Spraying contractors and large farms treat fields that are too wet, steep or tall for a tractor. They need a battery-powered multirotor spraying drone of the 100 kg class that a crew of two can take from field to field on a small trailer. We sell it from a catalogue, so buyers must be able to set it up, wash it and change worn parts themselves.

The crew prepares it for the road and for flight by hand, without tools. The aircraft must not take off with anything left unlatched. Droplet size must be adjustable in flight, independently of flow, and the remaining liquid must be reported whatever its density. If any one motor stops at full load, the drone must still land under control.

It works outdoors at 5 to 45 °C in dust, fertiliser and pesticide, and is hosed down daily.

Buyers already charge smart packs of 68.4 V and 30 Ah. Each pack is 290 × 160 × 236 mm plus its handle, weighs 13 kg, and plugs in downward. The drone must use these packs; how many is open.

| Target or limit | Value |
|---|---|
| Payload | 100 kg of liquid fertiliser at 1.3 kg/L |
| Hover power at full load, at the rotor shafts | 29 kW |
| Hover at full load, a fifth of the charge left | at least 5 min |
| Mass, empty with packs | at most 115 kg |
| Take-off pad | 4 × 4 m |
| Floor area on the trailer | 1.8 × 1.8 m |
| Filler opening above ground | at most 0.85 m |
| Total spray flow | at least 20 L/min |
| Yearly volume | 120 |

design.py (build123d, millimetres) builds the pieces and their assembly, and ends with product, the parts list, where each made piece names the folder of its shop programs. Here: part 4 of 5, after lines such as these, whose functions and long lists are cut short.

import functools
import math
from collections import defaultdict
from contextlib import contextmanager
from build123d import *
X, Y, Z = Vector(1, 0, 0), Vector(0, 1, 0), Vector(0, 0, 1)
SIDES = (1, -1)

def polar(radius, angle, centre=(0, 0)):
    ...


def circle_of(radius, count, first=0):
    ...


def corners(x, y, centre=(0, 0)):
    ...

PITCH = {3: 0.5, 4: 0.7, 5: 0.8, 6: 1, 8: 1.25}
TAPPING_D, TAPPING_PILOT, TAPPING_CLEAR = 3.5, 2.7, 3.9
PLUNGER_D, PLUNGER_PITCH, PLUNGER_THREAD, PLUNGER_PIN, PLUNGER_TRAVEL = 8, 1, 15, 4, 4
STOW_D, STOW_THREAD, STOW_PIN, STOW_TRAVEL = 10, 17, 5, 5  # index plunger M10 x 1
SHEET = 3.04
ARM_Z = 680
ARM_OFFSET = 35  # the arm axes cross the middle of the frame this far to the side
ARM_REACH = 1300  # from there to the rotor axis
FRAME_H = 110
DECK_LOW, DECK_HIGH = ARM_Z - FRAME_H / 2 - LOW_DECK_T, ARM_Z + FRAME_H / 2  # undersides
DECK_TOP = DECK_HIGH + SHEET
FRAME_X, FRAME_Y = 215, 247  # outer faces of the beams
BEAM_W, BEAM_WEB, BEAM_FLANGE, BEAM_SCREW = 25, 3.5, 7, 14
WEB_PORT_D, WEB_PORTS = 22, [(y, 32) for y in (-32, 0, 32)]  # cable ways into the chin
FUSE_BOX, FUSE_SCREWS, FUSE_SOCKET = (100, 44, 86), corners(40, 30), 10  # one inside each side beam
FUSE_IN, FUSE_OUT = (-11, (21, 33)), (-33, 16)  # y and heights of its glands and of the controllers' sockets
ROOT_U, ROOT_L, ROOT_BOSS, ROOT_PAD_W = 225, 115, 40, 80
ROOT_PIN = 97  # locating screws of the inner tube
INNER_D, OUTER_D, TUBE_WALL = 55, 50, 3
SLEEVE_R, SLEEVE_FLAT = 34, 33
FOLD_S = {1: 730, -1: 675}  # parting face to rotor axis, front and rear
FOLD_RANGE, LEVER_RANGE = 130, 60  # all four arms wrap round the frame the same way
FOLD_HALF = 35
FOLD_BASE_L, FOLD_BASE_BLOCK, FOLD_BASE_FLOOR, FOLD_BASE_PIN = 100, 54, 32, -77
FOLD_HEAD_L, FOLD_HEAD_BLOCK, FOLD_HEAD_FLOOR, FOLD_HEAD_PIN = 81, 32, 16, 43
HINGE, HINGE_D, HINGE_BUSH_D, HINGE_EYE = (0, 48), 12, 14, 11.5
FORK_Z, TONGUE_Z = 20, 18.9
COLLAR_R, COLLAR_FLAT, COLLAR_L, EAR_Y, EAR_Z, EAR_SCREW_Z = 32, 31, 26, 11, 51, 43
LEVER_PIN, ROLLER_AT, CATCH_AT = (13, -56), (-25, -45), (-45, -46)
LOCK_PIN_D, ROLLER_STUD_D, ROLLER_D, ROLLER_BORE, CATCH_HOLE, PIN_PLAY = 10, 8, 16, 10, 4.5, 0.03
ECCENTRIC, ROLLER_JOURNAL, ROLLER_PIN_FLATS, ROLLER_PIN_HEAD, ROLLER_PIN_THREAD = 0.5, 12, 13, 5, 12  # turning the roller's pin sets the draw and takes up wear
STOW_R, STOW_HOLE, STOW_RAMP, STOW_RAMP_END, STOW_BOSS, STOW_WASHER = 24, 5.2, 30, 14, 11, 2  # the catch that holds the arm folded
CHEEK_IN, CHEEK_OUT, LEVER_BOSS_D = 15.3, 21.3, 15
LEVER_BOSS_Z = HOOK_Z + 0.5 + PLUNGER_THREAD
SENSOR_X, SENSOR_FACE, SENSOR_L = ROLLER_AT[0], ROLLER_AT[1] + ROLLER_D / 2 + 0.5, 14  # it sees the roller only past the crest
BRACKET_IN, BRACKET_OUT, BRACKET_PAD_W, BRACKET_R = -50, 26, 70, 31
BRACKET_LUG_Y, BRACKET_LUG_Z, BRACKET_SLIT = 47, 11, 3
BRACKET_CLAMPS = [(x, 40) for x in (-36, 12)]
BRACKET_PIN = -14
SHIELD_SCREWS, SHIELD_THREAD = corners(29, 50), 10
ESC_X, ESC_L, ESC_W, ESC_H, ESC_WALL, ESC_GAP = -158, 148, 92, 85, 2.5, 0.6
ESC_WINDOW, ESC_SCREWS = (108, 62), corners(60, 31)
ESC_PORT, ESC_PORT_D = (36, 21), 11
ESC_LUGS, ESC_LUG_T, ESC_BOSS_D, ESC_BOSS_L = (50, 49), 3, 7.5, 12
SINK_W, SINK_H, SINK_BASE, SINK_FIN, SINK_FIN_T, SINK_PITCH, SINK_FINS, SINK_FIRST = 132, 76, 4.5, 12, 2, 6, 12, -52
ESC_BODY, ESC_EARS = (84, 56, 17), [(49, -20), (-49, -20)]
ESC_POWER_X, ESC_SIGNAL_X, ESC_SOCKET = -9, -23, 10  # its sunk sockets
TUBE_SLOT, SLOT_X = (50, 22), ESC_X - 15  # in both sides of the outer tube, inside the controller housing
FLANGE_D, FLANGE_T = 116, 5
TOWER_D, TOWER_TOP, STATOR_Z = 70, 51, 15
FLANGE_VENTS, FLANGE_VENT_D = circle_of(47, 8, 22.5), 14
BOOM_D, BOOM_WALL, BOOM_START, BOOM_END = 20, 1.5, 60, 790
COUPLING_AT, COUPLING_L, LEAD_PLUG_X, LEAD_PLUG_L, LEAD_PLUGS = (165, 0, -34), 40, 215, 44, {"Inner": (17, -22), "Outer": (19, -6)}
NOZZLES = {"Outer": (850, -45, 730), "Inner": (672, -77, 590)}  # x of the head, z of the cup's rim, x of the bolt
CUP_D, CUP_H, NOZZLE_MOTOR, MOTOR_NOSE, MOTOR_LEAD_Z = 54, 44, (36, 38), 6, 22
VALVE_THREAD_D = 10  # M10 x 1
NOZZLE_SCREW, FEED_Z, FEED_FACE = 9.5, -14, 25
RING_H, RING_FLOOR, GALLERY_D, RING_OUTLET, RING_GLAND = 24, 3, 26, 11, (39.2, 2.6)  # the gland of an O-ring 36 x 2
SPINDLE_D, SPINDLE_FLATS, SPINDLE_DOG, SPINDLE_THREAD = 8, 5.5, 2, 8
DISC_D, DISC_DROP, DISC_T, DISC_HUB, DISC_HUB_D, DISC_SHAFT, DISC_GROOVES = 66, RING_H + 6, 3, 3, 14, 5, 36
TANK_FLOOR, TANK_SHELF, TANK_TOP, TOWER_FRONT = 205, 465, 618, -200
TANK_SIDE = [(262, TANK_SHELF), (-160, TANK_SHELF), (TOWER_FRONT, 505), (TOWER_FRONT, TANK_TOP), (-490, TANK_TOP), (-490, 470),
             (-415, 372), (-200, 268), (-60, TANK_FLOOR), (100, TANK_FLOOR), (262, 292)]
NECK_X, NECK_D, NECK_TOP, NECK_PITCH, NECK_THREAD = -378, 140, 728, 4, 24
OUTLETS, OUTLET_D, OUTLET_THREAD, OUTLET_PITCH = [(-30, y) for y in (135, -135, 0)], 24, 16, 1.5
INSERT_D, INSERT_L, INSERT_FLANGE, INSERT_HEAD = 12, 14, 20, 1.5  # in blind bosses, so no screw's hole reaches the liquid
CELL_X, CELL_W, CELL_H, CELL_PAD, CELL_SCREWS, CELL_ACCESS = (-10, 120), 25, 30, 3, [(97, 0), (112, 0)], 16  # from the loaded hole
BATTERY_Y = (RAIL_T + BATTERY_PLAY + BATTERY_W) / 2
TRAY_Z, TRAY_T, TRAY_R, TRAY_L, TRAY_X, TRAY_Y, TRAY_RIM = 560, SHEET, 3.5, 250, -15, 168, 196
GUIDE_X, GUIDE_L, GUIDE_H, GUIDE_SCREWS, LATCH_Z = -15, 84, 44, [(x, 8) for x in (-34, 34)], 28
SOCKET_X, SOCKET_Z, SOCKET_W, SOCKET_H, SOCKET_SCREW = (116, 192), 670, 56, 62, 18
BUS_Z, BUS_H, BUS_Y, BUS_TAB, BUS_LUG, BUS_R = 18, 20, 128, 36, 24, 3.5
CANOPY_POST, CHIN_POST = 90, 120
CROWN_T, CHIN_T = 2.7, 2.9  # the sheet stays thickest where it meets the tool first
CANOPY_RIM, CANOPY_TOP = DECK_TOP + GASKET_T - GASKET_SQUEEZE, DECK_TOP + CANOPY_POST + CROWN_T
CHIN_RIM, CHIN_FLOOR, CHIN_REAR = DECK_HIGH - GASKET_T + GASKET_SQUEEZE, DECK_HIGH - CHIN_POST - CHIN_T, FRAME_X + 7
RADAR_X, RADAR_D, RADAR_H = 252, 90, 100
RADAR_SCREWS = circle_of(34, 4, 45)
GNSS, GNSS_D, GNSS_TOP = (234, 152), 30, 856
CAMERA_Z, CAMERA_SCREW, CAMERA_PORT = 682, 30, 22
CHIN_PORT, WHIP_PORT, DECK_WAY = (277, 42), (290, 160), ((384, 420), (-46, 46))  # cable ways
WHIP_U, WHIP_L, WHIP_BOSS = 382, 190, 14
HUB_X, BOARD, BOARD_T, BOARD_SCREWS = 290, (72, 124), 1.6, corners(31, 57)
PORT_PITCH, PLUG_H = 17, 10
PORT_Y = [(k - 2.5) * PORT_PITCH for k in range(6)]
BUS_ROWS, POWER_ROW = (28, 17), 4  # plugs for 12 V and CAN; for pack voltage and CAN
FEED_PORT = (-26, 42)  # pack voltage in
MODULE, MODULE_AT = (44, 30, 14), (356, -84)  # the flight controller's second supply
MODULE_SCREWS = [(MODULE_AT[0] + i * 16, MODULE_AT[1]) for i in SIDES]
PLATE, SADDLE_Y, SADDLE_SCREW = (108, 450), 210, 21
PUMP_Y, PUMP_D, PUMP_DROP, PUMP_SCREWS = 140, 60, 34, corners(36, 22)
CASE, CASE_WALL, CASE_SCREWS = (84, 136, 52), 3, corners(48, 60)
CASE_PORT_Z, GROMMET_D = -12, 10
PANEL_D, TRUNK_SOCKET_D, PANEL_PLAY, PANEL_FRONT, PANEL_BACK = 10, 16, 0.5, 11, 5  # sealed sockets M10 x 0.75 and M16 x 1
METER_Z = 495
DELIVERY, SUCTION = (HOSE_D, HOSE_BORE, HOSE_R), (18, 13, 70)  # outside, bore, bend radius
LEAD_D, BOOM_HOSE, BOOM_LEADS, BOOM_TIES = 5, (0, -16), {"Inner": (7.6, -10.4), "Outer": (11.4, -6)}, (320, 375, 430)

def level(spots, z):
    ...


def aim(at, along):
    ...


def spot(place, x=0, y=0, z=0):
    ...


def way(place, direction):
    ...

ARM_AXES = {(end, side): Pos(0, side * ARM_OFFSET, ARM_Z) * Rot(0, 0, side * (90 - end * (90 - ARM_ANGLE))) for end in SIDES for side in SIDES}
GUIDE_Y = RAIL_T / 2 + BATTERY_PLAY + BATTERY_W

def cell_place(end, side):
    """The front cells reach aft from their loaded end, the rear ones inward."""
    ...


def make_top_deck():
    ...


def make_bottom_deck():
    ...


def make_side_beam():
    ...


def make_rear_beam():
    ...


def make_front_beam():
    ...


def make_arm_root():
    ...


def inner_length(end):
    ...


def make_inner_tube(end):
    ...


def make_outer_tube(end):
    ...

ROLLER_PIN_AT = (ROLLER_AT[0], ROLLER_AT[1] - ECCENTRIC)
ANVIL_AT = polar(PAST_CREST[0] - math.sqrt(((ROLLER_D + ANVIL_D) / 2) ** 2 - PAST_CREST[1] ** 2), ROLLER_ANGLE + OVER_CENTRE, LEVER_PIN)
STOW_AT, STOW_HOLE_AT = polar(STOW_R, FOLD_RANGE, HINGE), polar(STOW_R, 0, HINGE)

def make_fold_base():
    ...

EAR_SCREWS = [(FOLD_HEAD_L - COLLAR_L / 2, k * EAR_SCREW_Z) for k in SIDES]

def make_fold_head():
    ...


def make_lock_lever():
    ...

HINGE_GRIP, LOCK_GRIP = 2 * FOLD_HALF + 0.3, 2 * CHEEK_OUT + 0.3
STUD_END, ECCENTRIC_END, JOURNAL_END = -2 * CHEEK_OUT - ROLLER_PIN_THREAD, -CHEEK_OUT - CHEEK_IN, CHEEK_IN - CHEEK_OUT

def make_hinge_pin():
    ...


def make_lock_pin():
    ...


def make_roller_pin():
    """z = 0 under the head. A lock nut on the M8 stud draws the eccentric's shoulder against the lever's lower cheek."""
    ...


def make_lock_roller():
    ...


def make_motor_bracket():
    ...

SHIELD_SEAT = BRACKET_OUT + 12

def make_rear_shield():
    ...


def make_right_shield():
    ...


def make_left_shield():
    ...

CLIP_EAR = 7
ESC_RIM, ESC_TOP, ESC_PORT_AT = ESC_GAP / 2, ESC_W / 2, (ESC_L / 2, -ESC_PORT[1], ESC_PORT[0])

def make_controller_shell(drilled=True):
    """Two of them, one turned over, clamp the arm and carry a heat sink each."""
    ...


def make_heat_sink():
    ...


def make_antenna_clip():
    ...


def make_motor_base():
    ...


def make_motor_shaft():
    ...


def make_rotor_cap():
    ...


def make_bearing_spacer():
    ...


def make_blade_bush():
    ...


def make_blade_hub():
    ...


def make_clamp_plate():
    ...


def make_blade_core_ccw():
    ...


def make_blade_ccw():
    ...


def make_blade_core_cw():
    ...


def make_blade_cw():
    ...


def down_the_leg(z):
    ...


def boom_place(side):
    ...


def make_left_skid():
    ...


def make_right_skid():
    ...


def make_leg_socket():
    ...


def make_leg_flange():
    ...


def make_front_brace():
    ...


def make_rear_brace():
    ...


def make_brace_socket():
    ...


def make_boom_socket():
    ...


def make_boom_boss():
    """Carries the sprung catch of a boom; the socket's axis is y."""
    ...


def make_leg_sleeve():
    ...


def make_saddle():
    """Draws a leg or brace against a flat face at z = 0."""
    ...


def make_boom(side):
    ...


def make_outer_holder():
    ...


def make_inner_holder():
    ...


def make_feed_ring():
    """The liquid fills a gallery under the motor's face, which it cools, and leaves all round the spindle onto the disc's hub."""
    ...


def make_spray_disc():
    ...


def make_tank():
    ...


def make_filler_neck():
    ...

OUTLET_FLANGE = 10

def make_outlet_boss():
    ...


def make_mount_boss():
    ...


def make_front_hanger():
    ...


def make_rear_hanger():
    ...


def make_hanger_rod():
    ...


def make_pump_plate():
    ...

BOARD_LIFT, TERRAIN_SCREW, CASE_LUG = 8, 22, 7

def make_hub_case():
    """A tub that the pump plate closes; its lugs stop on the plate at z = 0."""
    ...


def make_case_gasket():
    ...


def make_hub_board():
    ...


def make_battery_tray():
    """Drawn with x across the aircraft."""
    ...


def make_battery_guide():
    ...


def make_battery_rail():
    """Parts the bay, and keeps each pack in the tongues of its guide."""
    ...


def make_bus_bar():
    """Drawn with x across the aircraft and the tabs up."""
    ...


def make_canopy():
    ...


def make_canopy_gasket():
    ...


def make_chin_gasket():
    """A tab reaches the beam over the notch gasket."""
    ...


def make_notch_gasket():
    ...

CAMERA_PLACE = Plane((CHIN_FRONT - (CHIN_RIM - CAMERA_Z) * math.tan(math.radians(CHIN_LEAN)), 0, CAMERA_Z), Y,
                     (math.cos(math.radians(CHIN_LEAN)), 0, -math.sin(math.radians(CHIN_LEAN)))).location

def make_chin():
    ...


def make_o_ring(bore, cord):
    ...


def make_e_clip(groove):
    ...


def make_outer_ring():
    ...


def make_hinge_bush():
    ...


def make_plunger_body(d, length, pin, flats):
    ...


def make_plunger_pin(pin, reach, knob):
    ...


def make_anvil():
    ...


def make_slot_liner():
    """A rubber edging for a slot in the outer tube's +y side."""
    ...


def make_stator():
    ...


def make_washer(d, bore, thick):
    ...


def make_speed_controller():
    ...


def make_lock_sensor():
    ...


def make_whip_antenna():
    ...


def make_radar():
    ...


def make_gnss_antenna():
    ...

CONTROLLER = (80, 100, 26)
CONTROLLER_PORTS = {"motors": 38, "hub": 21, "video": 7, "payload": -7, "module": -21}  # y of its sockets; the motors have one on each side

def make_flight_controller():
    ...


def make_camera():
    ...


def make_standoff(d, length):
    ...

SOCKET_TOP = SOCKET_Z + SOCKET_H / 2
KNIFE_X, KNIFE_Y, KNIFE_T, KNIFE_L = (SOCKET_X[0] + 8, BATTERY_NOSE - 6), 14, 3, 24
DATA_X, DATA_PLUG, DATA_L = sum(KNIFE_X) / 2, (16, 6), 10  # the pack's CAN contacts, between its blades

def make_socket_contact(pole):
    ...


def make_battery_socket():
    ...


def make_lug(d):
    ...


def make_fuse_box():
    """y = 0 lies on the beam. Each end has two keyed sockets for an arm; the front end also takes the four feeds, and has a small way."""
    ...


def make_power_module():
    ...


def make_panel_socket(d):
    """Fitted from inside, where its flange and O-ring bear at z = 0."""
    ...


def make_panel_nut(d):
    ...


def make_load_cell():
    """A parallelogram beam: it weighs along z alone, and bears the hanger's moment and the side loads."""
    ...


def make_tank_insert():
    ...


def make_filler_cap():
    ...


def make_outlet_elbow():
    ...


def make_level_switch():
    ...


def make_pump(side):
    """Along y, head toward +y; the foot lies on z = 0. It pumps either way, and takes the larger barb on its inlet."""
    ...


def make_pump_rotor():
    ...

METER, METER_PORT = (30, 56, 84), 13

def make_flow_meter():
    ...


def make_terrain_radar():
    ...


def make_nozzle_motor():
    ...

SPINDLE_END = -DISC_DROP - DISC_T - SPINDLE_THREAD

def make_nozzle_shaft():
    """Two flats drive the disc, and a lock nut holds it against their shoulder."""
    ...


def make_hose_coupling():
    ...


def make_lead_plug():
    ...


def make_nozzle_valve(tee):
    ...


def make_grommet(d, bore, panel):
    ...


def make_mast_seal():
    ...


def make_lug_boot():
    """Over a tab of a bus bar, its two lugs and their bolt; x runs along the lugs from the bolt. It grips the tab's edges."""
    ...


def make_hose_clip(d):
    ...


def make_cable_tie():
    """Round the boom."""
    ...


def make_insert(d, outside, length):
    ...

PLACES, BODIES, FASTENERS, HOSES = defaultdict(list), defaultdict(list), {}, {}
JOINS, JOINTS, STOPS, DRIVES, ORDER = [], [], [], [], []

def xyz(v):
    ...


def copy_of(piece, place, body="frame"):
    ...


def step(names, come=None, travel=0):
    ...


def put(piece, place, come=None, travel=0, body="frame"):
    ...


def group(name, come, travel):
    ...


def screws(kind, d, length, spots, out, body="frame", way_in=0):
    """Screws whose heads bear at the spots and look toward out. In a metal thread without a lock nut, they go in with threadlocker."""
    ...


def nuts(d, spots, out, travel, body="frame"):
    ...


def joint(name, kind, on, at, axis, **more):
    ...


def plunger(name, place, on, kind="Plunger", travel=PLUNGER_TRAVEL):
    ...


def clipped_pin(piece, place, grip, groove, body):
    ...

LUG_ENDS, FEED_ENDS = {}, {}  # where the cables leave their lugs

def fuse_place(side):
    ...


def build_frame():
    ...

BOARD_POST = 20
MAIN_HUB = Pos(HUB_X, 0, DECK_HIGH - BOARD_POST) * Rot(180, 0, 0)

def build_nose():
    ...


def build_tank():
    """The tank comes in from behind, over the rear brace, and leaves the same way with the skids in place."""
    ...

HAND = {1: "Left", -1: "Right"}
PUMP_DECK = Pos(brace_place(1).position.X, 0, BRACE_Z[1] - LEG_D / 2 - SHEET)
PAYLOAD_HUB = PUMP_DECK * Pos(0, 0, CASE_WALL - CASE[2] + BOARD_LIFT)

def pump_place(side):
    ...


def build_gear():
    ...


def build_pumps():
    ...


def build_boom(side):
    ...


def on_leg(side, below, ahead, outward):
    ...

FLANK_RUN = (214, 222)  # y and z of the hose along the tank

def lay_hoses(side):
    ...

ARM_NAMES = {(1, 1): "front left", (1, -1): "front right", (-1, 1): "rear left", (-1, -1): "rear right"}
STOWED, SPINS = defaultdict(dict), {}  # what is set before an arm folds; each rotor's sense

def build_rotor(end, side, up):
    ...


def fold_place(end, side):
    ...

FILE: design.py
def build_arm(end, side):
    arm, kind, axis = ARM_NAMES[end, side], "Front" if end > 0 else "Rear", ARM_AXES[end, side]
    lever_body, catch, stow_catch = arm + " lock", arm + " catch", arm + " stow catch"
    fold, tip, out = fold_place(end, side), axis * Pos(ARM_REACH, 0, 0), way(axis, X)
    hinge_side, root = way(fold, Y), f"Arm root-{list(ARM_AXES).index((end, side)) + 1}"

    def locating_screws(place, x, flat, body):
        for k in SIDES:
            screws("Button", 5, 8, [spot(place, x) + k * flat * Z], k * Z, body)

    def upright(at, z):
        return Plane(spot(fold, *at) + z * Z, -hinge_side if at == HINGE else hinge_side, Z).location

    inner = put(f"{kind} inner tube", axis * Pos(ROOT_U, 0, 0), out, 125)
    locating_screws(axis, ROOT_U + ROOT_PIN, SLEEVE_FLAT, "frame")
    if end > 0:
        clip = axis * Pos(WHIP_U, 0, 0)
        socket = aim(spot(clip, z=-INNER_D / 2 - WHIP_BOSS), -Z)
        with group(arm + " antenna clip", out, 180):
            collar = put("Antenna clip", clip)
            JOINS.extend([[put("Insert M6", socket, -Z, 12), collar, "press"], [collar, inner, "clamp"]])
        screws("Tapping", TAPPING_D, 13, [spot(clip, 0, -CLIP_EAR, INNER_D / 2 + 8.15)], way(clip, -Y))
        put("Whip antenna", socket, -Z, 12)
    with group(arm + " fold base", out, 75):
        base = put("Fold base", fold)
        JOINS.append([anvil := put("Anvil", upright(ANVIL_AT, 0), Z, 55), base, "press"])
    locating_screws(fold, FOLD_BASE_PIN, SLEEVE_FLAT, "frame")
    put("Lock sensor", aim(spot(fold, SENSOR_X, SENSOR_FACE), -hinge_side), -hinge_side, 40)
    with group(arm + " fold head", out, 40):
        head = put("Fold head", fold, body=arm)
        for k in SIDES:
            JOINS.append([put("Hinge bush", aim(spot(fold, *HINGE) + k * TONGUE_Z * Z, k * Z), k * Z, 30, arm), head, "press"])
    clipped_pin("Hinge pin", upright(HINGE, FOLD_HALF), HINGE_GRIP, 9, "frame")
    roller = put("Lock roller", upright(ROLLER_AT, 0), Z, 55, arm + " roller")
    lever = put("Lock lever", fold, -hinge_side, 40, lever_body)
    clipped_pin("Lock pin", upright(LEVER_PIN, CHEEK_OUT), LOCK_GRIP, 9, lever_body)
    put("Roller pin", upright(ROLLER_PIN_AT, CHEEK_OUT), Z, 72, lever_body)
    nuts(8, [spot(fold, *ROLLER_PIN_AT, -CHEEK_OUT)], -Z, 16, lever_body)
    plunger(catch, upright(CATCH_AT, LEVER_BOSS_Z), lever_body)
    put("Washer M10", upright(STOW_AT, FOLD_HALF), Z, 8)
    plunger(stow_catch, upright(STOW_AT, FOLD_HALF + STOW_WASHER), "frame", "Stow plunger", STOW_TRAVEL)

    outer = put(f"{kind} outer tube", tip, out, 75, arm)
    locating_screws(fold, FOLD_HEAD_PIN, COLLAR_FLAT, arm)
    screws("Cap", 6, 20, [spot(fold, x, -EAR_Y, z) for x, z in EAR_SCREWS], -hinge_side, arm)
    for j in SIDES:
        liner = tip * Pos(SLOT_X, 0, 0) * Rot(90 - 90 * j, 0, 0)
        JOINS.append([put("Slot liner", liner, way(liner, Y), 12, arm), outer, "snap"])
    box = tip * Pos(ESC_X, 0, 0)
    shells = [box * Rot(-90 * j, 0, 0) for j in SIDES]
    JOINS.extend([put("Controller shell", shell, way(shell, Z), 40, arm), outer, "clamp"] for shell in shells)
    for shell in shells:
        screws("Tapping", TAPPING_D, 13, [spot(shell, x, y, ESC_RIM + ESC_LUG_T) for x, y in corners(*ESC_LUGS)[::2]], way(shell, Z), arm)
    for j in SIDES:
        sink = box * Rot(90 - 90 * j, 0, 0) * Pos(0, ESC_W / 2, 0)
        with group(f"{arm} {'upper' if j > 0 else 'lower'} controller", way(sink, Y), 25):
            put("Heat sink", sink, body=arm)
            put("Speed controller", sink, way(sink, -Y), 10, arm)
            screws("Cap", 3, 8, [spot(sink, x, -4, z) for x, z in ESC_EARS], way(sink, -Y), arm)
        screws("Tapping", TAPPING_D, 13, [spot(sink, x, SINK_BASE, z) for x, z in ESC_SCREWS], way(sink, Y), arm)
    bracket = put("Motor bracket", tip, out, 85, arm)
    screws("Button", 5, 10, [spot(tip, BRACKET_PIN, -BRACKET_R - 2)], way(tip, -Y), arm)
    screws("Cap", 5, 20, [spot(tip, x, y, BRACKET_LUG_Z) for x, y in BRACKET_CLAMPS], Z, arm)
    put(f"{HAND[side]} shield" if end > 0 else "Rear shield", tip, out, 20, arm)
    screws("Cap", 4, 20, [spot(tip, SHIELD_SEAT, y, z) for y, z in SHIELD_SCREWS], out, arm)
    JOINS.extend([[inner, root, "glue"], [inner, base, "glue"], [head, outer, "clamp"], [bracket, outer, "clamp"]])  # clamps, slits and locating screws are put together wet, with sealant
    for up in SIDES:
        build_rotor(end, side, up)

    opened = {catch: PLUNGER_TRAVEL, lever_body: LEVER_RANGE, stow_catch: STOW_TRAVEL}
    # The roller holds the arm open, and the stow catch holds it folded
    joint(arm, "hinge", "frame", spot(fold, *HINGE), way(fold, Z), range=[0, FOLD_RANGE], after={**STOWED[arm], **opened}, holds_by=[roller, anvil])
    joint(lever_body, "hinge", arm, spot(fold, *LEVER_PIN), way(fold, Z), range=[0, LEVER_RANGE], after={catch: PLUNGER_TRAVEL}, holds_by=[f"Plunger pin-{len(PLACES['Plunger pin'])}", base])
    joint(arm + " roller", "hinge", lever_body, spot(fold, *ROLLER_AT), Z)
    STOPS.extend([{"joint": arm, "at": at, "between": [head, base]} for at in (0, FOLD_RANGE)])
    STOPS.extend([{"joint": lever_body, "at": 0, "between": [lever, base]}, {"joint": lever_body, "at": LEVER_RANGE, "between": [lever, head]}])

def build_batteries():
    for side in SIDES:
        place = Pos(0, side * BATTERY_Y, 0)
        pack = copy_of("Battery", place)
        step([pack, copy_of("Battery handle", place), *(copy_of("Pack terminal", place * Pos(0, pole * KNIFE_Y, 0)) for pole in SIDES)], Z, 260)
        JOINS.append([pack, "Battery tray-1", "rests"])
        plunger(f"{HAND[side].lower()} battery latch", aim((GUIDE_X, side * (GUIDE_Y + PLUNGER_THREAD), DECK_TOP + LATCH_Z), side * Y), "frame")


@functools.cache
def lay_out():
    build_frame()
    build_nose()
    build_gear()
    build_tank()
    build_pumps()
    for side in SIDES:
        build_boom(side)
        lay_hoses(side)
    for end, side in ARM_AXES:
        build_arm(end, side)
    build_batteries()
    wire_up()


def copies(piece, shape):
    return [place * shape for place in PLACES[piece]]


# ======== Wiring
MAIN_D, POWER_D, PHASE_D, FEED_D, BUS_D, THIN_D, TRUNK_D, LOOM_D = 9, 6.5, 5, 3.5, 4, 3, 9, 22
COLOURS = {1: "red rubber", -1: "black rubber"}
CABLES = []


def cable(d, points, arm=None, arm_points=(), finish="black rubber"):
    """A lead along straight runs with round corners: on the frame, then on an arm."""
    spots = [Vector(p) for p in (*points, *arm_points)]
    runs = [(b - a).normalized() for a, b in zip(spots, spots[1:])]
    turns = [0, *(math.tan(math.radians(a.get_angle(b)) / 2) for a, b in zip(runs, runs[1:])), 0]
    room = [(b - a).length / (s + t + 1e-9) for a, b, s, t in zip(spots, spots[1:], turns, turns[1:])]
    through = []
    for k, at in enumerate(spots):
        before, after = runs[max(k - 1, 0)], runs[min(k, len(runs) - 1)]
        marks = [(at, after)]
        if turns[k] > 0.001:
            radius = min(5 * d, room[k - 1], room[k])
            crown = at + (after - before).normalized() * radius * (math.hypot(1, turns[k]) - 1)
            marks = [(at - before * radius * turns[k], before), *[(crown, (before + after).normalized())] * (turns[k] > 0.4), (at + after * radius * turns[k], after)]
        for place, along in marks:
            if not through or math.dist(through[-1][1], tuple(place)) > 0.5:
                through.append(["frame" if k < len(points) else arm, xyz(place), xyz(along)])
    CABLES.append({"d": d, "finish": finish, "through": through})


def plug(hub, x, y, reach):
    """The back of a plug on a hub board, and the corner over it."""
    return [spot(hub, x, y, BOARD_T + PLUG_H), spot(hub, x, y, BOARD_T + PLUG_H + reach)]


ESC_FACE = ESC_W / 2 - ESC_BODY[2] + ESC_SOCKET  # the floors of its sockets
FOLD_FREE = 110  # a stiff braided sleeve binds the leads this far to each side of a fold, and pushes them back into the tube
SLACK_X, SLACK_R, SLACK_PITCH, SLACK_TURNS = 150, 16, 96, 3  # a loose coil in the outer tube pays out the 87 that folding takes
BAY_RUN = 176  # y of the rear arms' thin leads beside the batteries
ROOT_MOUTH = ROOT_U - 23
CONTROLLER_FRONT, CONTROLLER_Z, UNDER_DECK, DECK_DROP = HUB_X + CONTROLLER[0] / 2 + 8, DECK_TOP + 14, DECK_HIGH - 10, DECK_WAY[0][0] + 8


def through_beam(side, k):
    """The k-th of the six leads in a side port of the front beam, from the chin to the end of the bus."""
    (y, z), x = polar(5.2, 60 * k, WEB_PORTS[-1]), FRAME_X - 18 - 5 * (k // 2)
    return [(FRAME_X + 22, side * y, ARM_Z + z), (x, side * y, ARM_Z + z), (x, side * 120, ARM_Z + z)]


def wire_arm(end, side):
    arm, axis, fold, box = ARM_NAMES[end, side], ARM_AXES[end, side], fold_place(end, side), fuse_place(side)
    tip, face = axis * Pos(ARM_REACH, 0, 0), FUSE_BOX[0] / 2

    def slack(lane):
        start, end = round(math.degrees(math.atan2(lane[1], lane[0]))) // 45 * 45, SLACK_X + SLACK_TURNS * SLACK_PITCH
        coil = [spot(fold, SLACK_X + k * SLACK_PITCH / 6, *polar(SLACK_R, start + 60 * k)) for k in range(6 * SLACK_TURNS + 1)]
        return [spot(fold, FOLD_FREE, *lane), *coil, spot(fold, end + 24, *lane)]

    def into_root(x, y, z):
        """From the front corner of the battery bay to a lane in the mouth of the arm."""
        lane = y * end * side
        if end > 0:
            return [(x, side * (x + ARM_OFFSET + y * math.sqrt(2)), ARM_Z + z), spot(axis, ROOT_U + 20, lane, z)]
        return [(x + 10, side * 140, ARM_Z + WEB_PORTS[0][1]), (x, side * BAY_RUN, ARM_Z + z), (ARM_OFFSET + y * math.sqrt(2) - BAY_RUN, side * BAY_RUN, ARM_Z + z), spot(axis, ROOT_U + 20, lane, z)]

    for pole in SIDES:
        lug, gland = LUG_ENDS[end, side, pole], spot(box, face + FUSE_SOCKET, FUSE_IN[0], side * pole * FUSE_IN[1][end > 0])
        cable(MAIN_D, [lug, (109, lug.Y, lug.Z), (109, gland.Y, gland.Z), gland], finish=COLOURS[pole])
        for up in SIDES:
            lane, start = (up * 4, pole * 4), spot(box, end * face, FUSE_OUT[0], side * (up * FUSE_OUT[1] + pole * 4))
            mouth = spot(axis, ROOT_MOUTH, *lane)
            cable(POWER_D, [start, start + X * (end * 22), mouth - X * (end * 24), mouth, spot(fold, -FOLD_FREE, *lane)],
                  arm, [*slack(lane), spot(tip, ESC_X + ESC_POWER_X, *lane), spot(tip, ESC_X + ESC_POWER_X, up * ESC_FACE, lane[1])], COLOURS[pole])
    cable(LOOM_D, [spot(fold, -FOLD_FREE)], arm, [spot(fold, FOLD_FREE)])
    lane, y, x = (9, 0), side * CONTROLLER_PORTS["motors"], 124 if end > 0 else 108
    command = [(CONTROLLER_FRONT, y, CONTROLLER_Z + 2 * end), (DECK_DROP + 2 * end, y, CONTROLLER_Z + 2 * end), (DECK_DROP + 2 * end, y, UNDER_DECK - 2 * end - 1), (FRAME_X + 40, y, UNDER_DECK - 2 * end - 1)]
    cable(BUS_D, [*command, *through_beam(side, 1 + (end < 0)), *into_root(x, -4, 18), spot(axis, ROOT_U + 130, *lane), spot(fold, -FOLD_FREE, *lane)],
          arm, [*slack(lane), spot(tip, ESC_X + ESC_SIGNAL_X, *lane), spot(tip, ESC_X + ESC_SIGNAL_X, ESC_FACE)])
    cable(THIN_D, [], arm, [spot(tip, ESC_X + ESC_SIGNAL_X, j * ESC_FACE, 4.5) for j in SIDES])  # the other controller's own cores branch off at the plug
    lane, hub = (-10, -11), plug(MAIN_HUB, BUS_ROWS[end > 0], -side * PORT_Y[4], 20 - 3 * end)
    cable(THIN_D, [*hub, (FRAME_X + 45, side * WEB_PORTS[-1][0], hub[1].Z), *through_beam(side, 4 + (end < 0)), *into_root(x + 5, -6, 13), spot(axis, ROOT_U + 130, *lane),
                   spot(fold, SENSOR_X - 40, *lane), spot(fold, SENSOR_X, lane[0], 0), spot(fold, SENSOR_X, SENSOR_FACE + SENSOR_L)])
    vent = FLANGE_VENTS[2]
    for up in SIDES:
        for y, z in circle_of(2.9, 3, 90):
            run = (up * (ESC_PORT[0] + y), up * (ESC_PORT[1] + z))
            cable(PHASE_D, [], arm, [spot(tip, ESC_X + ESC_BODY[0] / 2 + ESC_SOCKET - 2, *run), spot(tip, BRACKET_IN - 22, *run), spot(tip, vent[0] - z, up * (vent[1] + y), run[1] + 2 * up),
                                     spot(tip, vent[0] - z, up * (vent[1] + y), up * (FRAME_H / 2 + STATOR_Z - 7))])


def small_way(side, pole):
    """From the small socket of a fuse box into the chin."""
    start = spot(fuse_place(side), FUSE_BOX[0] / 2, FUSE_IN[0], pole * 4)
    return [start, start + X * 32, (92, side * 196, UNDER_DECK + 2 * pole), (116, side * 156, UNDER_DECK + 2 * pole), *through_beam(side, 3 * (pole < 0))[::-1]]


def wire_nose():
    port_z, drop, ports = ARM_Z + WEB_PORTS[0][1], DECK_DROP, CONTROLLER_PORTS
    trunk, module = Vector(*CHIN_PORT, CHIN_FLOOR + CHIN_T + PANEL_BACK), Vector(MODULE_AT[0] + MODULE[0] / 2, MODULE_AT[1], DECK_TOP + 8)

    def into_controller(port):
        return [(drop, ports[port], CONTROLLER_Z), (CONTROLLER_FRONT, ports[port], CONTROLLER_Z)]

    for pole in SIDES:
        start, hub = FEED_ENDS[pole], plug(MAIN_HUB, FEED_PORT[0], FEED_PORT[1] - 2 * pole, 34)
        turn = start + Vector(0, 13 * pole, 0)
        cable(FEED_D, [start, turn, (start.X - 14, turn.Y, start.Z + 22), (start.X - 14, 3 * pole, port_z + 3), (FRAME_X + 16, 3 * pole, port_z + 3), (FRAME_X + 24, hub[1].Y, hub[1].Z), *hub[::-1]], finish=COLOURS[pole])
        cable(FEED_D, [*small_way(1, pole), trunk + Vector(0, 3 * pole, 30), trunk + Y * (3 * pole)], finish=COLOURS[pole])
        x, y = drop + 12 + 2 * pole, -30 + 2 * pole
        cable(FEED_D, [*small_way(-1, pole), (FRAME_X + 40, y, UNDER_DECK), (x - 14, y + 24, UNDER_DECK), (x, y + 6, UNDER_DECK + 6), (x, y - 14, module.Z), (x, module.Y - 2 * pole, module.Z), module - Y * (2 * pole)],
              finish=COLOURS[pole])
    cable(BUS_D, [module + Y * 10, (drop, module.Y + 10, module.Z), *into_controller("module")])
    hub = plug(MAIN_HUB, BUS_ROWS[0], PORT_Y[2], 18)
    cable(BUS_D, [*hub, (drop, ports["hub"], hub[1].Z), *into_controller("hub")])
    cable(THIN_D, [trunk + X * 4, trunk + Vector(4, 0, 30), (drop - 40, ports["payload"], UNDER_DECK - 20), (drop, ports["payload"], UNDER_DECK), *into_controller("payload")])
    hub = plug(MAIN_HUB, BUS_ROWS[0], PORT_Y[3], 18)
    cable(BUS_D, [*hub, (drop, -14, hub[1].Z), (drop, -14, CANOPY_TOP - 38), (RADAR_X, 0, CANOPY_TOP - 30), (RADAR_X, 0, CANOPY_TOP - 8)])
    hub = plug(MAIN_HUB, BUS_ROWS[1], PORT_Y[2], 28)
    cable(BUS_D, [*hub, (drop - 40, 3, hub[1].Z), spot(CAMERA_PLACE, 3, 0, -50), spot(CAMERA_PLACE, 3, 0, -22)])
    cable(THIN_D, [spot(CAMERA_PLACE, -4, 0, -22), spot(CAMERA_PLACE, -4, 0, -42), *into_controller("video")])
    for side in SIDES:
        y, z, axis = side * (CONTROLLER[1] / 2 + 8), CONTROLLER_Z + 2, ARM_AXES[1, side]
        cable(THIN_D, [(GNSS[0] + 9, side * GNSS[1], z), (HUB_X - 14, side * GNSS[1], z), (HUB_X - 14, y, z)])
        port = Vector(WHIP_PORT[0], side * WHIP_PORT[1], z)
        cable(THIN_D, [spot(axis, WHIP_U - 6, 0, -46), spot(axis, WHIP_U - 56, 0, -38), spot(axis, WHIP_U - 64, -side * 42, -26), spot(axis, WHIP_U - 68, -side * 48, 30),
                       port - Z * 36, port, (HUB_X + 4, y + side * 30, z), (HUB_X + 4, y, z)])
        pack, hub = Vector(DATA_X, side * (BATTERY_Y - SOCKET_W / 2), SOCKET_TOP - DATA_L), plug(MAIN_HUB, BUS_ROWS[1], -side * PORT_Y[5], 26)
        cable(THIN_D, [pack, (DATA_X, side * 4, pack.Z), (SOCKET_X[1] - 20, side * 4, port_z - 4), (FRAME_X + 22, side * 4, port_z - 4), (FRAME_X + 45, side * 8, hub[1].Z), *hub[::-1]])
    start, end = trunk - Z * (PANEL_BACK + PANEL_FRONT), spot(PUMP_DECK, *FEED_PORT, PANEL_FRONT)
    cable(TRUNK_D, [start, start - Z * 40, (start + end) / 2 + X * 20, end + Z * 80, end])


def wire_payload():
    deck, wall = PUMP_DECK.position, CASE[0] / 2 - CASE_WALL
    rise = deck.Z + CASE_PORT_Z - spot(PAYLOAD_HUB, z=BOARD_T + PLUG_H).Z

    def out_of_case(row, y, x):
        """Lays a panel socket's pigtail to the board, and gives the start of the lead that plugs into it."""
        cable(THIN_D, [*plug(PAYLOAD_HUB, row, y, rise), spot(PUMP_DECK, math.copysign(wall - PANEL_BACK, x), y, CASE_PORT_Z)])
        return [spot(PUMP_DECK, math.copysign(wall + PANEL_FRONT - 4, x), y, CASE_PORT_Z), spot(PUMP_DECK, x, y, CASE_PORT_Z)]

    cable(TRUNK_D, [spot(PUMP_DECK, *FEED_PORT, -PANEL_BACK), plug(PAYLOAD_HUB, *FEED_PORT, 0)[0]])
    cable(BUS_D, [*out_of_case(BUS_ROWS[1], PORT_Y[3], 68), *(spot(PUMP_DECK, x, PORT_Y[3], -CASE[2] - 10) for x in (68, 32))])
    switch = Vector(*OUTLETS[2], TANK_FLOOR - OUTLET_FLANGE - 14)
    cable(BUS_D, [*out_of_case(BUS_ROWS[1], PORT_Y[2], 68), spot(PUMP_DECK, 68, -48, -CASE[2] - 6), spot(PUMP_DECK, -60, -48, -CASE[2] - 6), switch + Vector(90, -14, 10), switch - Z * 24, switch])
    for side in SIDES:
        boom, (y, z) = boom_place(side), FLANK_RUN
        motor = spot(pump_place(side), 0, -36, -PUMP_DROP)
        cable(LEAD_D, [*out_of_case(POWER_ROW, side * PORT_Y[5], -72), motor - X * 72, motor - X * (PUMP_D / 2 - 4)])
        for k, (which, lane) in enumerate(BOOM_LEADS.items()):
            (head, rim, _), joint_lane = NOZZLES[which], LEAD_PLUGS[which]
            beside = [spot(boom, 540, 21, -4), spot(boom, 720, 21, -4)] if k else []
            sag = [(-70, side * (y - 6 * k), z + 10), (-150, side * (y - 20 - 6 * k), z - 50), (-230, side * (y + 20), z - 60 - 6 * k)]
            loop = [spot(boom, 55, -side * 30, -52 - 6 * k), spot(boom, 105, 10, -90 - 6 * k), spot(boom, 165, joint_lane[0], -90 - 6 * k), spot(boom, 180 - 6 * k, *joint_lane)]
            cable(LEAD_D, [*out_of_case(POWER_ROW, side * PORT_Y[4 - k], -84 - 8 * k), (170 - 10 * k, side * (y - 6 * k), z + 10), *sag, *loop, spot(boom, LEAD_PLUG_X, *joint_lane)])
            cable(LEAD_D, [*(spot(boom, LEAD_PLUG_X + LEAD_PLUG_L + x, *joint_lane) for x in (0, 12)), spot(boom, 305, *lane), spot(boom, 450, *lane), *beside,
                           spot(boom, head - 50, 50, rim + MOTOR_LEAD_Z), spot(boom, head, 50, rim + MOTOR_LEAD_Z), spot(boom, head, NOZZLE_MOTOR[0] / 2, rim + MOTOR_LEAD_Z)])
        foot = down_the_leg(METER_Z) + METER[2] / 2
        cable(BUS_D, [*out_of_case(BUS_ROWS[1], side * PORT_Y[5], 70), spot(PUMP_DECK, 60, side * 130, 36), on_leg(side, 300, 17, -23), on_leg(side, foot, 17, -23)])
        front, rear = (spot(cell_place(end, side), CELL_SCREWS[0][0], side * CELL_W / 2, -CELL_H / 2) for end in SIDES)
        face, lane = TANK_SIDE[0][0] + 8, side * (TRAY_Y + 14)
        cable(BUS_D, [*out_of_case(BUS_ROWS[1], side * PORT_Y[4], 72), spot(PUMP_DECK, 66, side * 60, 44), (face, side * 190, deck.Z + 70), (face, lane, TANK_SHELF + 24),
                      (front.X + 60, lane, front.Z), (front.X, lane, front.Z), front])
        cable(BUS_D, [front - X * 12, (front.X - 12, lane, front.Z), (rear.X + 14, lane, rear.Z), rear + X * 14, rear])


def wire_up():
    for end, side in ARM_AXES:
        wire_arm(end, side)
    wire_nose()
    wire_payload()


# ======== Parts list
ALU, BLACK_ALU = "aluminium 6061-T6", "#1e1e20 anodised"
MADE = {  # piece: material, finish
    **dict.fromkeys(["Top deck", "Bottom deck", "Side beam", "Front beam", "Rear beam", "Arm root", "Fold base", "Fold head", "Lock lever", "Motor bracket",
                     "Motor base", "Blade hub", "Clamp plate", "Hanger rod", "Pump plate", "Battery guide", "Battery rail"], (ALU, BLACK_ALU)),
    **dict.fromkeys(["Left skid", "Right skid", "Front brace", "Rear brace", "Leg socket", "Leg flange", "Leg sleeve", "Brace socket", "Boom socket", "Boom boss"], (ALU, "black paint")),
    **dict.fromkeys(["Battery tray", "Front hanger", "Rear hanger"], ("aluminium 5052-H32", BLACK_ALU)),
    **dict.fromkeys(["Hinge pin", "Lock pin", "Roller pin"], ("alloy steel 42CrMo4", "nickel")), "Blade bush": ("stainless steel 303", "stainless steel"),
    **dict.fromkeys(["Rear shield", "Left shield", "Right shield"], ("PA12", "#97979a plastic")),
    **dict.fromkeys(["Outer holder", "Inner holder"], ("ASA", "black plastic")), "Controller shell": ("ASA", "#97979a plastic"),
    **dict.fromkeys(["Antenna clip", "Saddle", "Hub case"], ("PA12", "black plastic")),
    **dict.fromkeys(["Blade ccw", "Blade cw", "Blade core ccw", "Blade core cw"], ("PA6-GF30", "#3c3f45 plastic")),
    **dict.fromkeys(["Tank", "Filler neck", "Outlet boss", "Mount boss"], ("HDPE", "white plastic")),
    **dict.fromkeys(["Canopy", "Chin"], ("ASA", "#10a040 plastic")),
    "Heat sink": ("aluminium 6063-T6", "aluminium"), "Rotor cap": (ALU, "aluminium"), "Bearing spacer": (ALU, "aluminium"),
    **dict.fromkeys(["Motor shaft", "Lock roller"], ("stainless steel 420", "stainless steel")), **dict.fromkeys(["Spray disc", "Feed ring"], ("acetal (POM)", "black plastic")),
    "Bus bar": ("copper", "tin"),  # powder-coated between its contact pads
    **dict.fromkeys(["Canopy gasket", "Chin gasket", "Notch gasket", "Case gasket"], ("foam", "black foam")), "Hub board": ("FR4", "green"),
}


def thread(male, d, start, end, pitch=None):
    return {"male": male, "d": d, "pitch": pitch or PITCH[d], "from": xyz(start), "to": xyz(end)}


def tapped(d, depth, spots, along):
    return [thread(False, d, s, Vector(s) + along * depth) for s in spots]


def unit(name, material, finish, grams, threads=()):
    return {"bought": name, "material": material, "finish": finish, "grams": grams, **({"threads": list(threads)} if threads else {})}


def carbon_tube(d, wall, length, skin=""):
    grams = round(math.pi * (d - wall) * wall * length * 1.55e-3)
    return unit(f"roll-wrapped carbon fibre tube {d} x {d - 2 * wall:g} x {length}, {skin}cut and drilled", "carbon fibre", "#1c1c1e plastic", grams)


def standoff(d, length, grams):
    return unit(f"hexagon standoff M{d} x {length}, female-female, aluminium", "aluminium", "aluminium", grams, tapped(d, min(12, length / 2), [(0, 0, 0)], Z) + tapped(d, min(12, length / 2), [(0, 0, length)], -Z))


MOTOR = "frameless outrunner motor 11036, 45 KV, 68 V, 19 N m, 35 N m peak"
PLUNGER = "index plunger M8x1, pin 4, travel 4, no rest position"
STOW_PLUNGER = "index plunger M10x1, pin 5, travel 5, no rest position, stainless"
PACK = "smart lithium battery 18S 68.4 V 30 Ah 25C, with protection, thermistor, fuse, precharge, switch and CAN"
SOCKET = "two-pole blade socket 100 V 300 A, 550 A peak, M8 terminals, with four data contacts"
PUMP = "flexible-impeller pump 12 L/min at 2.2 bar with sealed brushless motor and driver, 68 V 150 W"
ATOMISER = "sealed brushless motor 3638 with driver, 68 V 150 W, 15000 rpm, stainless face with lip seal, 8 mm spindle with flats and M5 end"
VALVE_THREAD = [thread(True, VALVE_THREAD_D, (0, 0, 0), (0, 0, -8), 1)]
OUTLET_STUD = [thread(True, OUTLET_THREAD, (0, 0, 0), (0, 0, 12), OUTLET_PITCH)]
BOUGHT = {
    **{f"{kind} inner tube": carbon_tube(INNER_D, TUBE_WALL, inner_length(end)) for end, kind in ((1, "Front"), (-1, "Rear"))},
    **{f"{kind} outer tube": carbon_tube(OUTER_D, TUBE_WALL, FOLD_S[end] - FOLD_HEAD_FLOOR + BRACKET_OUT, "insulating glass outer ply, ground h8, ") for end, kind in ((1, "Front"), (-1, "Rear"))},
    **dict.fromkeys(["Left boom", "Right boom"], carbon_tube(BOOM_D, BOOM_WALL, BOOM_END - BOOM_START)),
    "Stator": unit(MOTOR, "electrical steel and copper", "copper", 1250),
    "Magnet ring": unit(MOTOR, "steel and neodymium magnets", "#9a9a9c paint", 560),
    "Bearing outer ring": {"bought": "BEARING 6003"}, "Bearing inner ring": {"bought": "BEARING 6003"},
    "Circlip": unit("shaft circlip DIN 471 17 x 1, groove 16.2 x 1.1", "spring steel", "blackened spring steel", 0.8),
    "E clip 9": {"bought": "DIN6799 9"}, "Insert M3": {"bought": "INSERT M3x4"}, "Insert M6": {"bought": "INSERT M6x10"},
    "Nozzle seal": {"bought": "ORING 36x2"}, "Washer M10": {"bought": "ISO7089 M10"},
    "Anvil": unit("dowel 10 m6 x 30, hardened stainless steel C1, ISO 8734", "stainless steel 420", "stainless steel", 18.5),
    "Hose coupling": unit("valved quick coupling, hose 8 mm at both ends", "PP", "black plastic", 24),
    "Lead plug": unit("keyed in-line plug and socket, 4 poles, 125 V 5 A, IP67", "PA6", "black plastic", 12),
    "Hinge bush": unit("flanged plain bush 12 x 14 x 12, flange 20, bronze-backed PTFE", "bronze", "bronze", 5),
    "Wave washer": {**unit("wave spring washer 22 x 30 x 0.3, for 22 mm shaft, 35 N", "spring steel", "bright steel", 0.77), "flexible": True},
    "Shim ring": unit("shim ring 22 x 30 x 1, steel, DIN 988", "steel", "bright steel", 2.6),
    "Friction washer": unit("PTFE thrust washer 21.2 x 38 x 1", "PTFE", "white plastic", 1.7),
    "Plunger body": unit(PLUNGER, "zinc steel", "zinc steel", 6, [thread(True, PLUNGER_D, (0, 0, -1), (0, 0, -PLUNGER_THREAD), PLUNGER_PITCH)]),
    "Plunger pin": unit(PLUNGER, "steel pin, blackened, with a pa6 knob", "black", 6),
    "Stow plunger body": unit(STOW_PLUNGER, "stainless steel 303", "stainless steel", 10, [thread(True, STOW_D, (0, 0, -1), (0, 0, -STOW_THREAD), PLUNGER_PITCH)]),
    "Stow plunger pin": unit(STOW_PLUNGER, "stainless steel pin with a pa6 knob", "black", 10),
    "Speed controller": unit("potted field-oriented speed controller 18S, 68 V, 100 A, 170 A peak, isolated PWM input, lamp, sealed sockets", "aluminium and resin", "black plastic", 170),
    "Fuse box": unit("sealed fuse box 100 V DC with keyed sockets: four ways of 125 A, one of 20 A", "PBT and copper", "black plastic", 480, tapped(5, 10, [(x, 0, z) for x, z in FUSE_SCREWS], -Y)),
    "Power module": unit("potted flight controller power module, 20 to 100 V in, 12 V 3 A out", "aluminium and resin", "black plastic", 40, tapped(3, 7, level(MODULE_SCREWS, 0), Z)),
    "Panel socket": unit("keyed panel socket M10x0.75, 5 poles, 125 V 5 A, IP67, with pigtail", "brass", "nickel", 8, [thread(True, PANEL_D, (0, 0, 0), (0, 0, PANEL_FRONT), 0.75)]),
    "Panel nut": unit("thin panel nut M10x0.75, hexagon 12, 2 thick, brass", "brass", "nickel", 0.88, [thread(False, PANEL_D, (0, 0, 0), (0, 0, PANEL_D / 5), 0.75)]),
    "Trunk socket": unit("keyed panel socket M16x1, 2 + 2 poles, 125 V 25 A, IP67, with pigtail", "PA6", "black plastic", 18, [thread(True, TRUNK_SOCKET_D, (0, 0, 0), (0, 0, PANEL_FRONT), 1)]),
    "Trunk nut": unit("thin panel nut M16x1, brass", "brass", "nickel", 3, [thread(False, TRUNK_SOCKET_D, (0, 0, 0), (0, 0, TRUNK_SOCKET_D / 5), 1)]),
    "Lock sensor": unit("inductive proximity sensor M6 x 14, range 1.5, 12 V", "stainless steel", "stainless steel", 4, [thread(True, 6, (0, 0, 0), (0, 0, -SENSOR_L))]),
    "Whip antenna": unit("whip antenna 2.4 GHz, M6 stud", "TPE", "black plastic", 20, [thread(True, 6, (0, 0, 0), (0, 0, -9))]),
    "Radar": unit("rotating obstacle radar 24 GHz, 12 V 8 W, CAN", "ASA", "black plastic", 380, tapped(4, 10, level(RADAR_SCREWS, 0), Z)),
    "Satellite antenna": unit("helical RTK satellite antenna on a mast", "ASA", "black plastic", 35, tapped(5, 10, [(0, 0, 0)], Z)),
    "Flight controller": unit("flight controller with RTK receiver and radio, finned case, two diode-joined inputs 12 V 10 W, 8 PWM outputs, two isolated CAN ports", "aluminium", "dark grey paint", 320),
    "Camera": unit("camera with two lamps, 12 V 14 W", "aluminium", "black plastic", 90, tapped(3, 7, [(i * CAMERA_SCREW, 0, 0) for i in SIDES], Z)),
    "Terrain radar": unit("terrain radar 24 GHz, 12 V 2 W, CAN", "ASA", "black plastic", 95, tapped(4, 7, [(0, j * TERRAIN_SCREW, 0) for j in SIDES], -Z)),
    "Board post": standoff(3, BOARD_POST, 1), "Canopy post": standoff(4, CANOPY_POST, 13), "Chin post": standoff(4, CHIN_POST, 17),
    "Battery": unit(PACK, "lithium cells in a PC case", "#c4c4c6 plastic", 12900), "Battery handle": unit(PACK, "PA6", "black plastic", 100),
    "Pack terminal": unit(PACK, "copper", "tin", 13),
    "Battery socket": unit(SOCKET, "PBT", "black plastic", 170, tapped(5, 12, [(FRAME_X - BEAM_WEB, j * SOCKET_SCREW, SOCKET_Z) for j in SIDES], -X)),
    **{f"{name} contact": unit(SOCKET, "copper", "tin", 150, tapped(8, 12, [(SOCKET_X[1], 0, SOCKET_Z + pole * BUS_Z)], -X)) for name, pole in (("Plus", 1), ("Minus", -1))},
    "Power lug": unit("cable lug 25 mm2, M6", "copper", "tin", 12), "Feed lug": unit("ring terminal 2.5 mm2, M4", "copper", "tin", 1),
    "Load cell": unit("single-point load cell 150 kg, 130 x 25 x 30, off-centre load to 60 N m, IP67, with amplifier, 12 V, CAN", "aluminium", "black paint", 190, tapped(6, 14, level(CELL_SCREWS, 0), -Z)),
    "Tank insert": unit("knurled and grooved blind insert M6, 12 x 14, flange 20, for polyethylene", "brass", "brass", 14, tapped(6, 13, [(0, 0, INSERT_HEAD)], -Z)),
    "Filler cap": unit("vented tank cap 140 x 4 with EPDM gasket", "PP", "black plastic", 190, [thread(False, NECK_D, (0, 0, 0), (0, 0, -NECK_THREAD), NECK_PITCH)]),
    "Outlet elbow": unit("swivel hose elbow M16x1.5 with strainer and O-ring, hose 13 mm", "PP", "black plastic", 16, OUTLET_STUD),
    "Level switch": unit("float level switch M16x1.5 with O-ring", "PP", "black plastic", 14, OUTLET_STUD),
    **dict.fromkeys(["Left pump", "Right pump"], unit(PUMP, "PP and aluminium", "black plastic", 520, tapped(4, 8, level(PUMP_SCREWS, 0), -Z))),
    "Pump impeller": unit(PUMP, "stainless steel", "stainless steel", 60),
    "Flow meter": unit("magnetic flow meter 15 L/min, 12 V, CAN", "PP", "black plastic", 140, tapped(5, 12, [(0, j * SADDLE_SCREW, 0) for j in SIDES], X)),
    "Nozzle motor": unit(ATOMISER, "aluminium", "black paint", 125, tapped(3, 6, [(0, j * NOZZLE_SCREW, NOZZLE_MOTOR[1]) for j in SIDES], -Z)),
    "Nozzle shaft": unit(ATOMISER, "stainless steel", "stainless steel", 22, [thread(True, DISC_SHAFT, (0, 0, SPINDLE_END + SPINDLE_THREAD), (0, 0, SPINDLE_END))]),
    "Nozzle valve": unit("anti-drip check valve M10x1 with O-ring, hose 8 mm", "PP", "black plastic", 12, VALVE_THREAD),
    "Nozzle tee valve": unit("anti-drip check valve M10x1 with O-ring and a through port, hose 8 mm", "PP", "black plastic", 14, VALVE_THREAD),
    "Grommet": unit("sealing grommet for a 10 mm hole, 10 x 5.4, 3 mm panel", "rubber EPDM", "black rubber", 0.5),
    "Motor grommet": unit("rubber grommet 14 x 11.2, 5 mm panel", "silicone", "black rubber", 0.7), "Beam grommet": unit("split sealing grommet for six leads, 22 x 18, 3.5 mm panel", "rubber EPDM", "black rubber", 1.3),
    "Slot liner": unit("oval rubber grommet 50 x 22, 3 mm wall", "rubber EPDM", "black rubber", 1.5),
    "Mast seal": unit("closed-cell EPDM foam tube 30 x 36, cut to 21", "foam", "black foam", 1), "Lug boot": unit("insulating boot for two 25 mm2 lugs", "silicone", "black rubber", 7),
    **{f"Hose clip {d}": unit(f"stepless ear clamp {d}, stainless", "stainless steel", "stainless steel", d / 8) for d, _, _ in (DELIVERY, SUCTION)},
    "Cable tie": {**unit("cable tie 4.8 x 200, UV-black", "PA6", "black plastic", 0.8), "flexible": True},
}


def parts_list():
    made = {name: {"folder": name.lower().replace(" ", "_"), "material": material, "finish": finish} for name, (material, finish) in MADE.items()}
    made["Roller pin"]["threads"] = [thread(True, ROLLER_STUD_D, (0, 0, STUD_END + ROLLER_PIN_THREAD), (0, 0, STUD_END))]
    hoses = {name: {"bought": f"EPDM spray hose {bore} x {d}, 10 bar, cut to length", "material": "rubber EPDM", "finish": "black rubber", "tube": d} for name, (_, (d, bore, _)) in HOSES.items()}
    return {**made, **BOUGHT, **hoses, **{name: {"bought": size, "material": "stainless steel A2", "finish": "stainless steel"} for name, size in FASTENERS.items()}}


def rated_loads():
    """Full thrust on each motor bracket, and a full tank."""
    thrust = [{"on": f"Motor bracket-{k + 1}", "newtons": 820, "way": [0, 0, 1], "at": xyz(spot(axis, ARM_REACH))} for k, axis in enumerate(ARM_AXES.values())]
    return [*thrust, {"on": "Tank-1", "newtons": 1000, "way": [0, 0, -1]}]


def flows():
    """From the filler through each pump and meter to the ring-shaped outlet over each disc."""
    feeds = [spot(boom_place(side), head - (RING_OUTLET + SPINDLE_D) / 4, 0, rim - RING_H + 1) for side in SIDES for head, rim, _ in NOZZLES.values()]
    return [{"of": "water", "bar": 1, "in": [NECK_X, 0, NECK_TOP - 10], "out": xyz(feed), "bore": 4} for feed in feeds]


def show():
    turns, arms = 4, list(ARM_NAMES.values())
    stowed = {name: value for arm in arms for name, value in STOWED[arm].items()}
    spraying = {d["joint"]: 360 * turns * SPINS.get(d["joint"], 2) + stowed.get(d["joint"], 0) for d in DRIVES}
    return [{"move": spraying, "seconds": 3.5, "steady": True},
            {"move": {**{name: value for name, value in stowed.items() if name not in SPINS}, **{arm + " catch": PLUNGER_TRAVEL for arm in arms}}, "seconds": 0.8},
            {"move": {**{arm + " lock": LEVER_RANGE for arm in arms}, **{arm + " stow catch": STOW_TRAVEL for arm in arms}}, "seconds": 0.4},
            {"move": {**{arm: FOLD_RANGE for arm in arms}, **{arm + " catch": 0 for arm in arms}}, "seconds": 1.8},
            {"move": {arm + " stow catch": 0 for arm in arms}, "seconds": 0.2}]


if __name__ == "__main__":
    lay_out()
    assembly = Compound(children=[
        *copies("Bottom deck", make_bottom_deck()),  # Bottom deck
        *copies("Side beam", make_side_beam()),  # Side beam
        *copies("Front beam", make_front_beam()),  # Front beam
        *copies("Rear beam", make_rear_beam()),  # Rear beam
        *copies("Battery tray", make_battery_tray()),  # Battery tray
        *copies("Hanger rod", make_hanger_rod()),  # Hanger rod
        *copies("Front hanger", make_front_hanger()),  # Front hanger
        *copies("Rear hanger", make_rear_hanger()),  # Rear hanger
        *copies("Bus bar", make_bus_bar()),  # Bus bar
        *copies("Arm root", make_arm_root()),  # Arm root
        *copies("Top deck", make_top_deck()),  # Top deck
        *copies("Battery guide", make_battery_guide()),  # Battery guide
        *copies("Battery rail", make_battery_rail()),  # Battery rail
        *copies("Hub board", make_hub_board()),  # Hub board
        *copies("Chin", make_chin()),  # Chin
        *copies("Chin gasket", make_chin_gasket()),  # Chin gasket
        *copies("Notch gasket", make_notch_gasket()),  # Notch gasket
        *copies("Canopy gasket", make_canopy_gasket()),  # Canopy gasket
        *copies("Canopy", make_canopy()),  # Canopy
        *copies("Tank", make_tank()),  # Tank
        *copies("Filler neck", make_filler_neck()),  # Filler neck
        *copies("Outlet boss", make_outlet_boss()),  # Outlet boss
        *copies("Mount boss", make_mount_boss()),  # Mount boss
        *copies("Left skid", make_left_skid()),  # Left skid
        *copies("Leg sleeve", make_leg_sleeve()),  # Leg sleeve
        *copies("Brace socket", make_brace_socket()),  # Brace socket
        *copies("Leg socket", make_leg_socket()),  # Leg socket
        *copies("Leg flange", make_leg_flange()),  # Leg flange
        *copies("Boom socket", make_boom_socket()),  # Boom socket
        *copies("Boom boss", make_boom_boss()),  # Boom boss
        *copies("Saddle", make_saddle()),  # Saddle
        *copies("Front brace", make_front_brace()),  # Front brace
        *copies("Rear brace", make_rear_brace()),  # Rear brace
        *copies("Right skid", make_right_skid()),  # Right skid
        *copies("Pump plate", make_pump_plate()),  # Pump plate
        *copies("Case gasket", make_case_gasket()),  # Case gasket
        *copies("Hub case", make_hub_case()),  # Hub case
        *copies("Inner holder", make_inner_holder()),  # Inner holder
        *copies("Spray disc", make_spray_disc()),  # Spray disc
        *copies("Feed ring", make_feed_ring()),  # Feed ring
        *copies("Outer holder", make_outer_holder()),  # Outer holder
        *copies("Antenna clip", make_antenna_clip()),  # Antenna clip
        *copies("Fold base", make_fold_base()),  # Fold base
        *copies("Fold head", make_fold_head()),  # Fold head
        *copies("Hinge pin", make_hinge_pin()),  # Hinge pin
        *copies("Lock roller", make_lock_roller()),  # Lock roller
        *copies("Lock lever", make_lock_lever()),  # Lock lever
        *copies("Lock pin", make_lock_pin()),  # Lock pin
        *copies("Roller pin", make_roller_pin()),  # Roller pin
        *copies("Controller shell", make_controller_shell()),  # Controller shell
        *copies("Heat sink", make_heat_sink()),  # Heat sink
        *copies("Motor bracket", make_motor_bracket()),  # Motor bracket
        *copies("Left shield", make_left_shield()),  # Left shield
        *copies("Motor base", make_motor_base()),  # Motor base
        *copies("Motor shaft", make_motor_shaft()),  # Motor shaft
        *copies("Bearing spacer", make_bearing_spacer()),  # Bearing spacer

        *copies("Rotor cap", make_rotor_cap()),  # Rotor cap
        *copies("Blade hub", make_blade_hub()),  # Blade hub
        *copies("Blade bush", make_blade_bush()),  # Blade bush
        *copies("Blade cw", make_blade_cw()),  # Blade cw
        *copies("Clamp plate", make_clamp_plate()),  # Clamp plate
        *copies("Blade ccw", make_blade_ccw()),  # Blade ccw
        *copies("Blade core cw", make_blade_core_cw()),  # Blade core cw
        *copies("Blade core ccw", make_blade_core_ccw()),  # Blade core ccw
        *copies("Right shield", make_right_shield()),  # Right shield
        *copies("Rear shield", make_rear_shield()),  # Rear shield
        *copies("Beam grommet", make_grommet(WEB_PORT_D, 18, BEAM_WEB)),  # Beam grommet
        *copies("Load cell", make_load_cell()),  # Load cell
        *copies("Fuse box", make_fuse_box()),  # Fuse box
        *copies("Power module", make_power_module()),  # Power module
        *copies("Panel socket", make_panel_socket(PANEL_D)),  # Panel socket
        *copies("Panel nut", make_panel_nut(PANEL_D)),  # Panel nut
        *copies("Trunk socket", make_panel_socket(TRUNK_SOCKET_D)),  # Trunk socket
        *copies("Trunk nut", make_panel_nut(TRUNK_SOCKET_D)),  # Trunk nut
        *copies("Battery socket", make_battery_socket()),  # Battery socket
        *copies("Plus contact", make_socket_contact(1)),  # Plus contact
        *copies("Minus contact", make_socket_contact(-1)),  # Minus contact
        *copies("Power lug", make_lug(6)),  # Power lug
        *copies("Lug boot", make_lug_boot()),  # Lug boot
        *copies("Feed lug", make_lug(4)),  # Feed lug
        *copies("Grommet", make_grommet(GROMMET_D, LEAD_D + 0.4, SHEET)),  # Grommet
        *copies("Flight controller", make_flight_controller()),  # Flight controller
        *copies("Board post", make_standoff(3, BOARD_POST)),  # Board post
        *copies("Chin post", make_standoff(4, CHIN_POST)),  # Chin post
        *copies("Canopy post", make_standoff(4, CANOPY_POST)),  # Canopy post
        *copies("Satellite antenna", make_gnss_antenna()),  # Satellite antenna
        *copies("Mast seal", make_mast_seal()),  # Mast seal
        *copies("Camera", make_camera()),  # Camera
        *copies("Radar", make_radar()),  # Radar
        *copies("Tank insert", make_tank_insert()),  # Tank insert
        *copies("Outlet elbow", make_outlet_elbow()),  # Outlet elbow
        *copies("Level switch", make_level_switch()),  # Level switch
        *copies("Filler cap", make_filler_cap()),  # Filler cap
        *copies("Flow meter", make_flow_meter()),  # Flow meter
        *copies("Left pump", make_pump(1)),  # Left pump
        *copies("Pump impeller", make_pump_rotor()),  # Pump impeller
        *copies("Right pump", make_pump(-1)),  # Right pump
        *copies("Insert M3", make_insert(3, 4, 4)),  # Insert M3
        *copies("Terrain radar", make_terrain_radar()),  # Terrain radar
        *copies("Left boom", make_boom(1)),  # Left boom
        *copies("Hose coupling", make_hose_coupling()),  # Hose coupling
        *copies("Lead plug", make_lead_plug()),  # Lead plug
        *copies("Nozzle seal", make_o_ring(NOZZLE_MOTOR[0], 2)),  # Nozzle seal
        *copies("Nozzle motor", make_nozzle_motor()),  # Nozzle motor
        *copies("Nozzle shaft", make_nozzle_shaft()),  # Nozzle shaft
        *copies("Nozzle tee valve", make_nozzle_valve(True)),  # Nozzle tee valve
        *copies("Nozzle valve", make_nozzle_valve(False)),  # Nozzle valve
        *copies("Hose clip 18", make_hose_clip(SUCTION[0])),  # Hose clip 18
        *copies("Hose clip 12", make_hose_clip(DELIVERY[0])),  # Hose clip 12
        *copies("Cable tie", make_cable_tie()),  # Cable tie
        *copies("Right boom", make_boom(-1)),  # Right boom
        *copies("Front inner tube", make_inner_tube(1)),  # Front inner tube
        *copies("Insert M6", make_insert(6, 7, 10)),  # Insert M6
        *copies("Whip antenna", make_whip_antenna()),  # Whip antenna
        *copies("Lock sensor", make_lock_sensor()),  # Lock sensor
        *copies("Hinge bush", make_hinge_bush()),  # Hinge bush
        *copies("E clip 9", make_e_clip(9)),  # E clip 9
        *copies("Anvil", make_anvil()),  # Anvil
        *copies("Plunger body", make_plunger_body(PLUNGER_D, PLUNGER_THREAD, PLUNGER_PIN, 10)),  # Plunger body
        *copies("Plunger pin", make_plunger_pin(PLUNGER_PIN, PLUNGER_THREAD + PLUNGER_TRAVEL, 18)),  # Plunger pin
        *copies("Stow plunger body", make_plunger_body(STOW_D, STOW_THREAD, STOW_PIN, 13)),  # Stow plunger body
        *copies("Stow plunger pin", make_plunger_pin(STOW_PIN, STOW_THREAD + STOW_TRAVEL, 21)),  # Stow plunger pin
        *copies("Washer M10", make_washer(20, 10.5, STOW_WASHER)),  # Washer M10
        *copies("Slot liner", make_slot_liner()),  # Slot liner
        *copies("Front outer tube", make_outer_tube(1)),  # Front outer tube
        *copies("Speed controller", make_speed_controller()),  # Speed controller
        *copies("Motor grommet", make_grommet(FLANGE_VENT_D, 11.2, FLANGE_T)),  # Motor grommet
        *copies("Stator", make_stator()),  # Stator
        *copies("Bearing outer ring", make_outer_ring()),  # Bearing outer ring
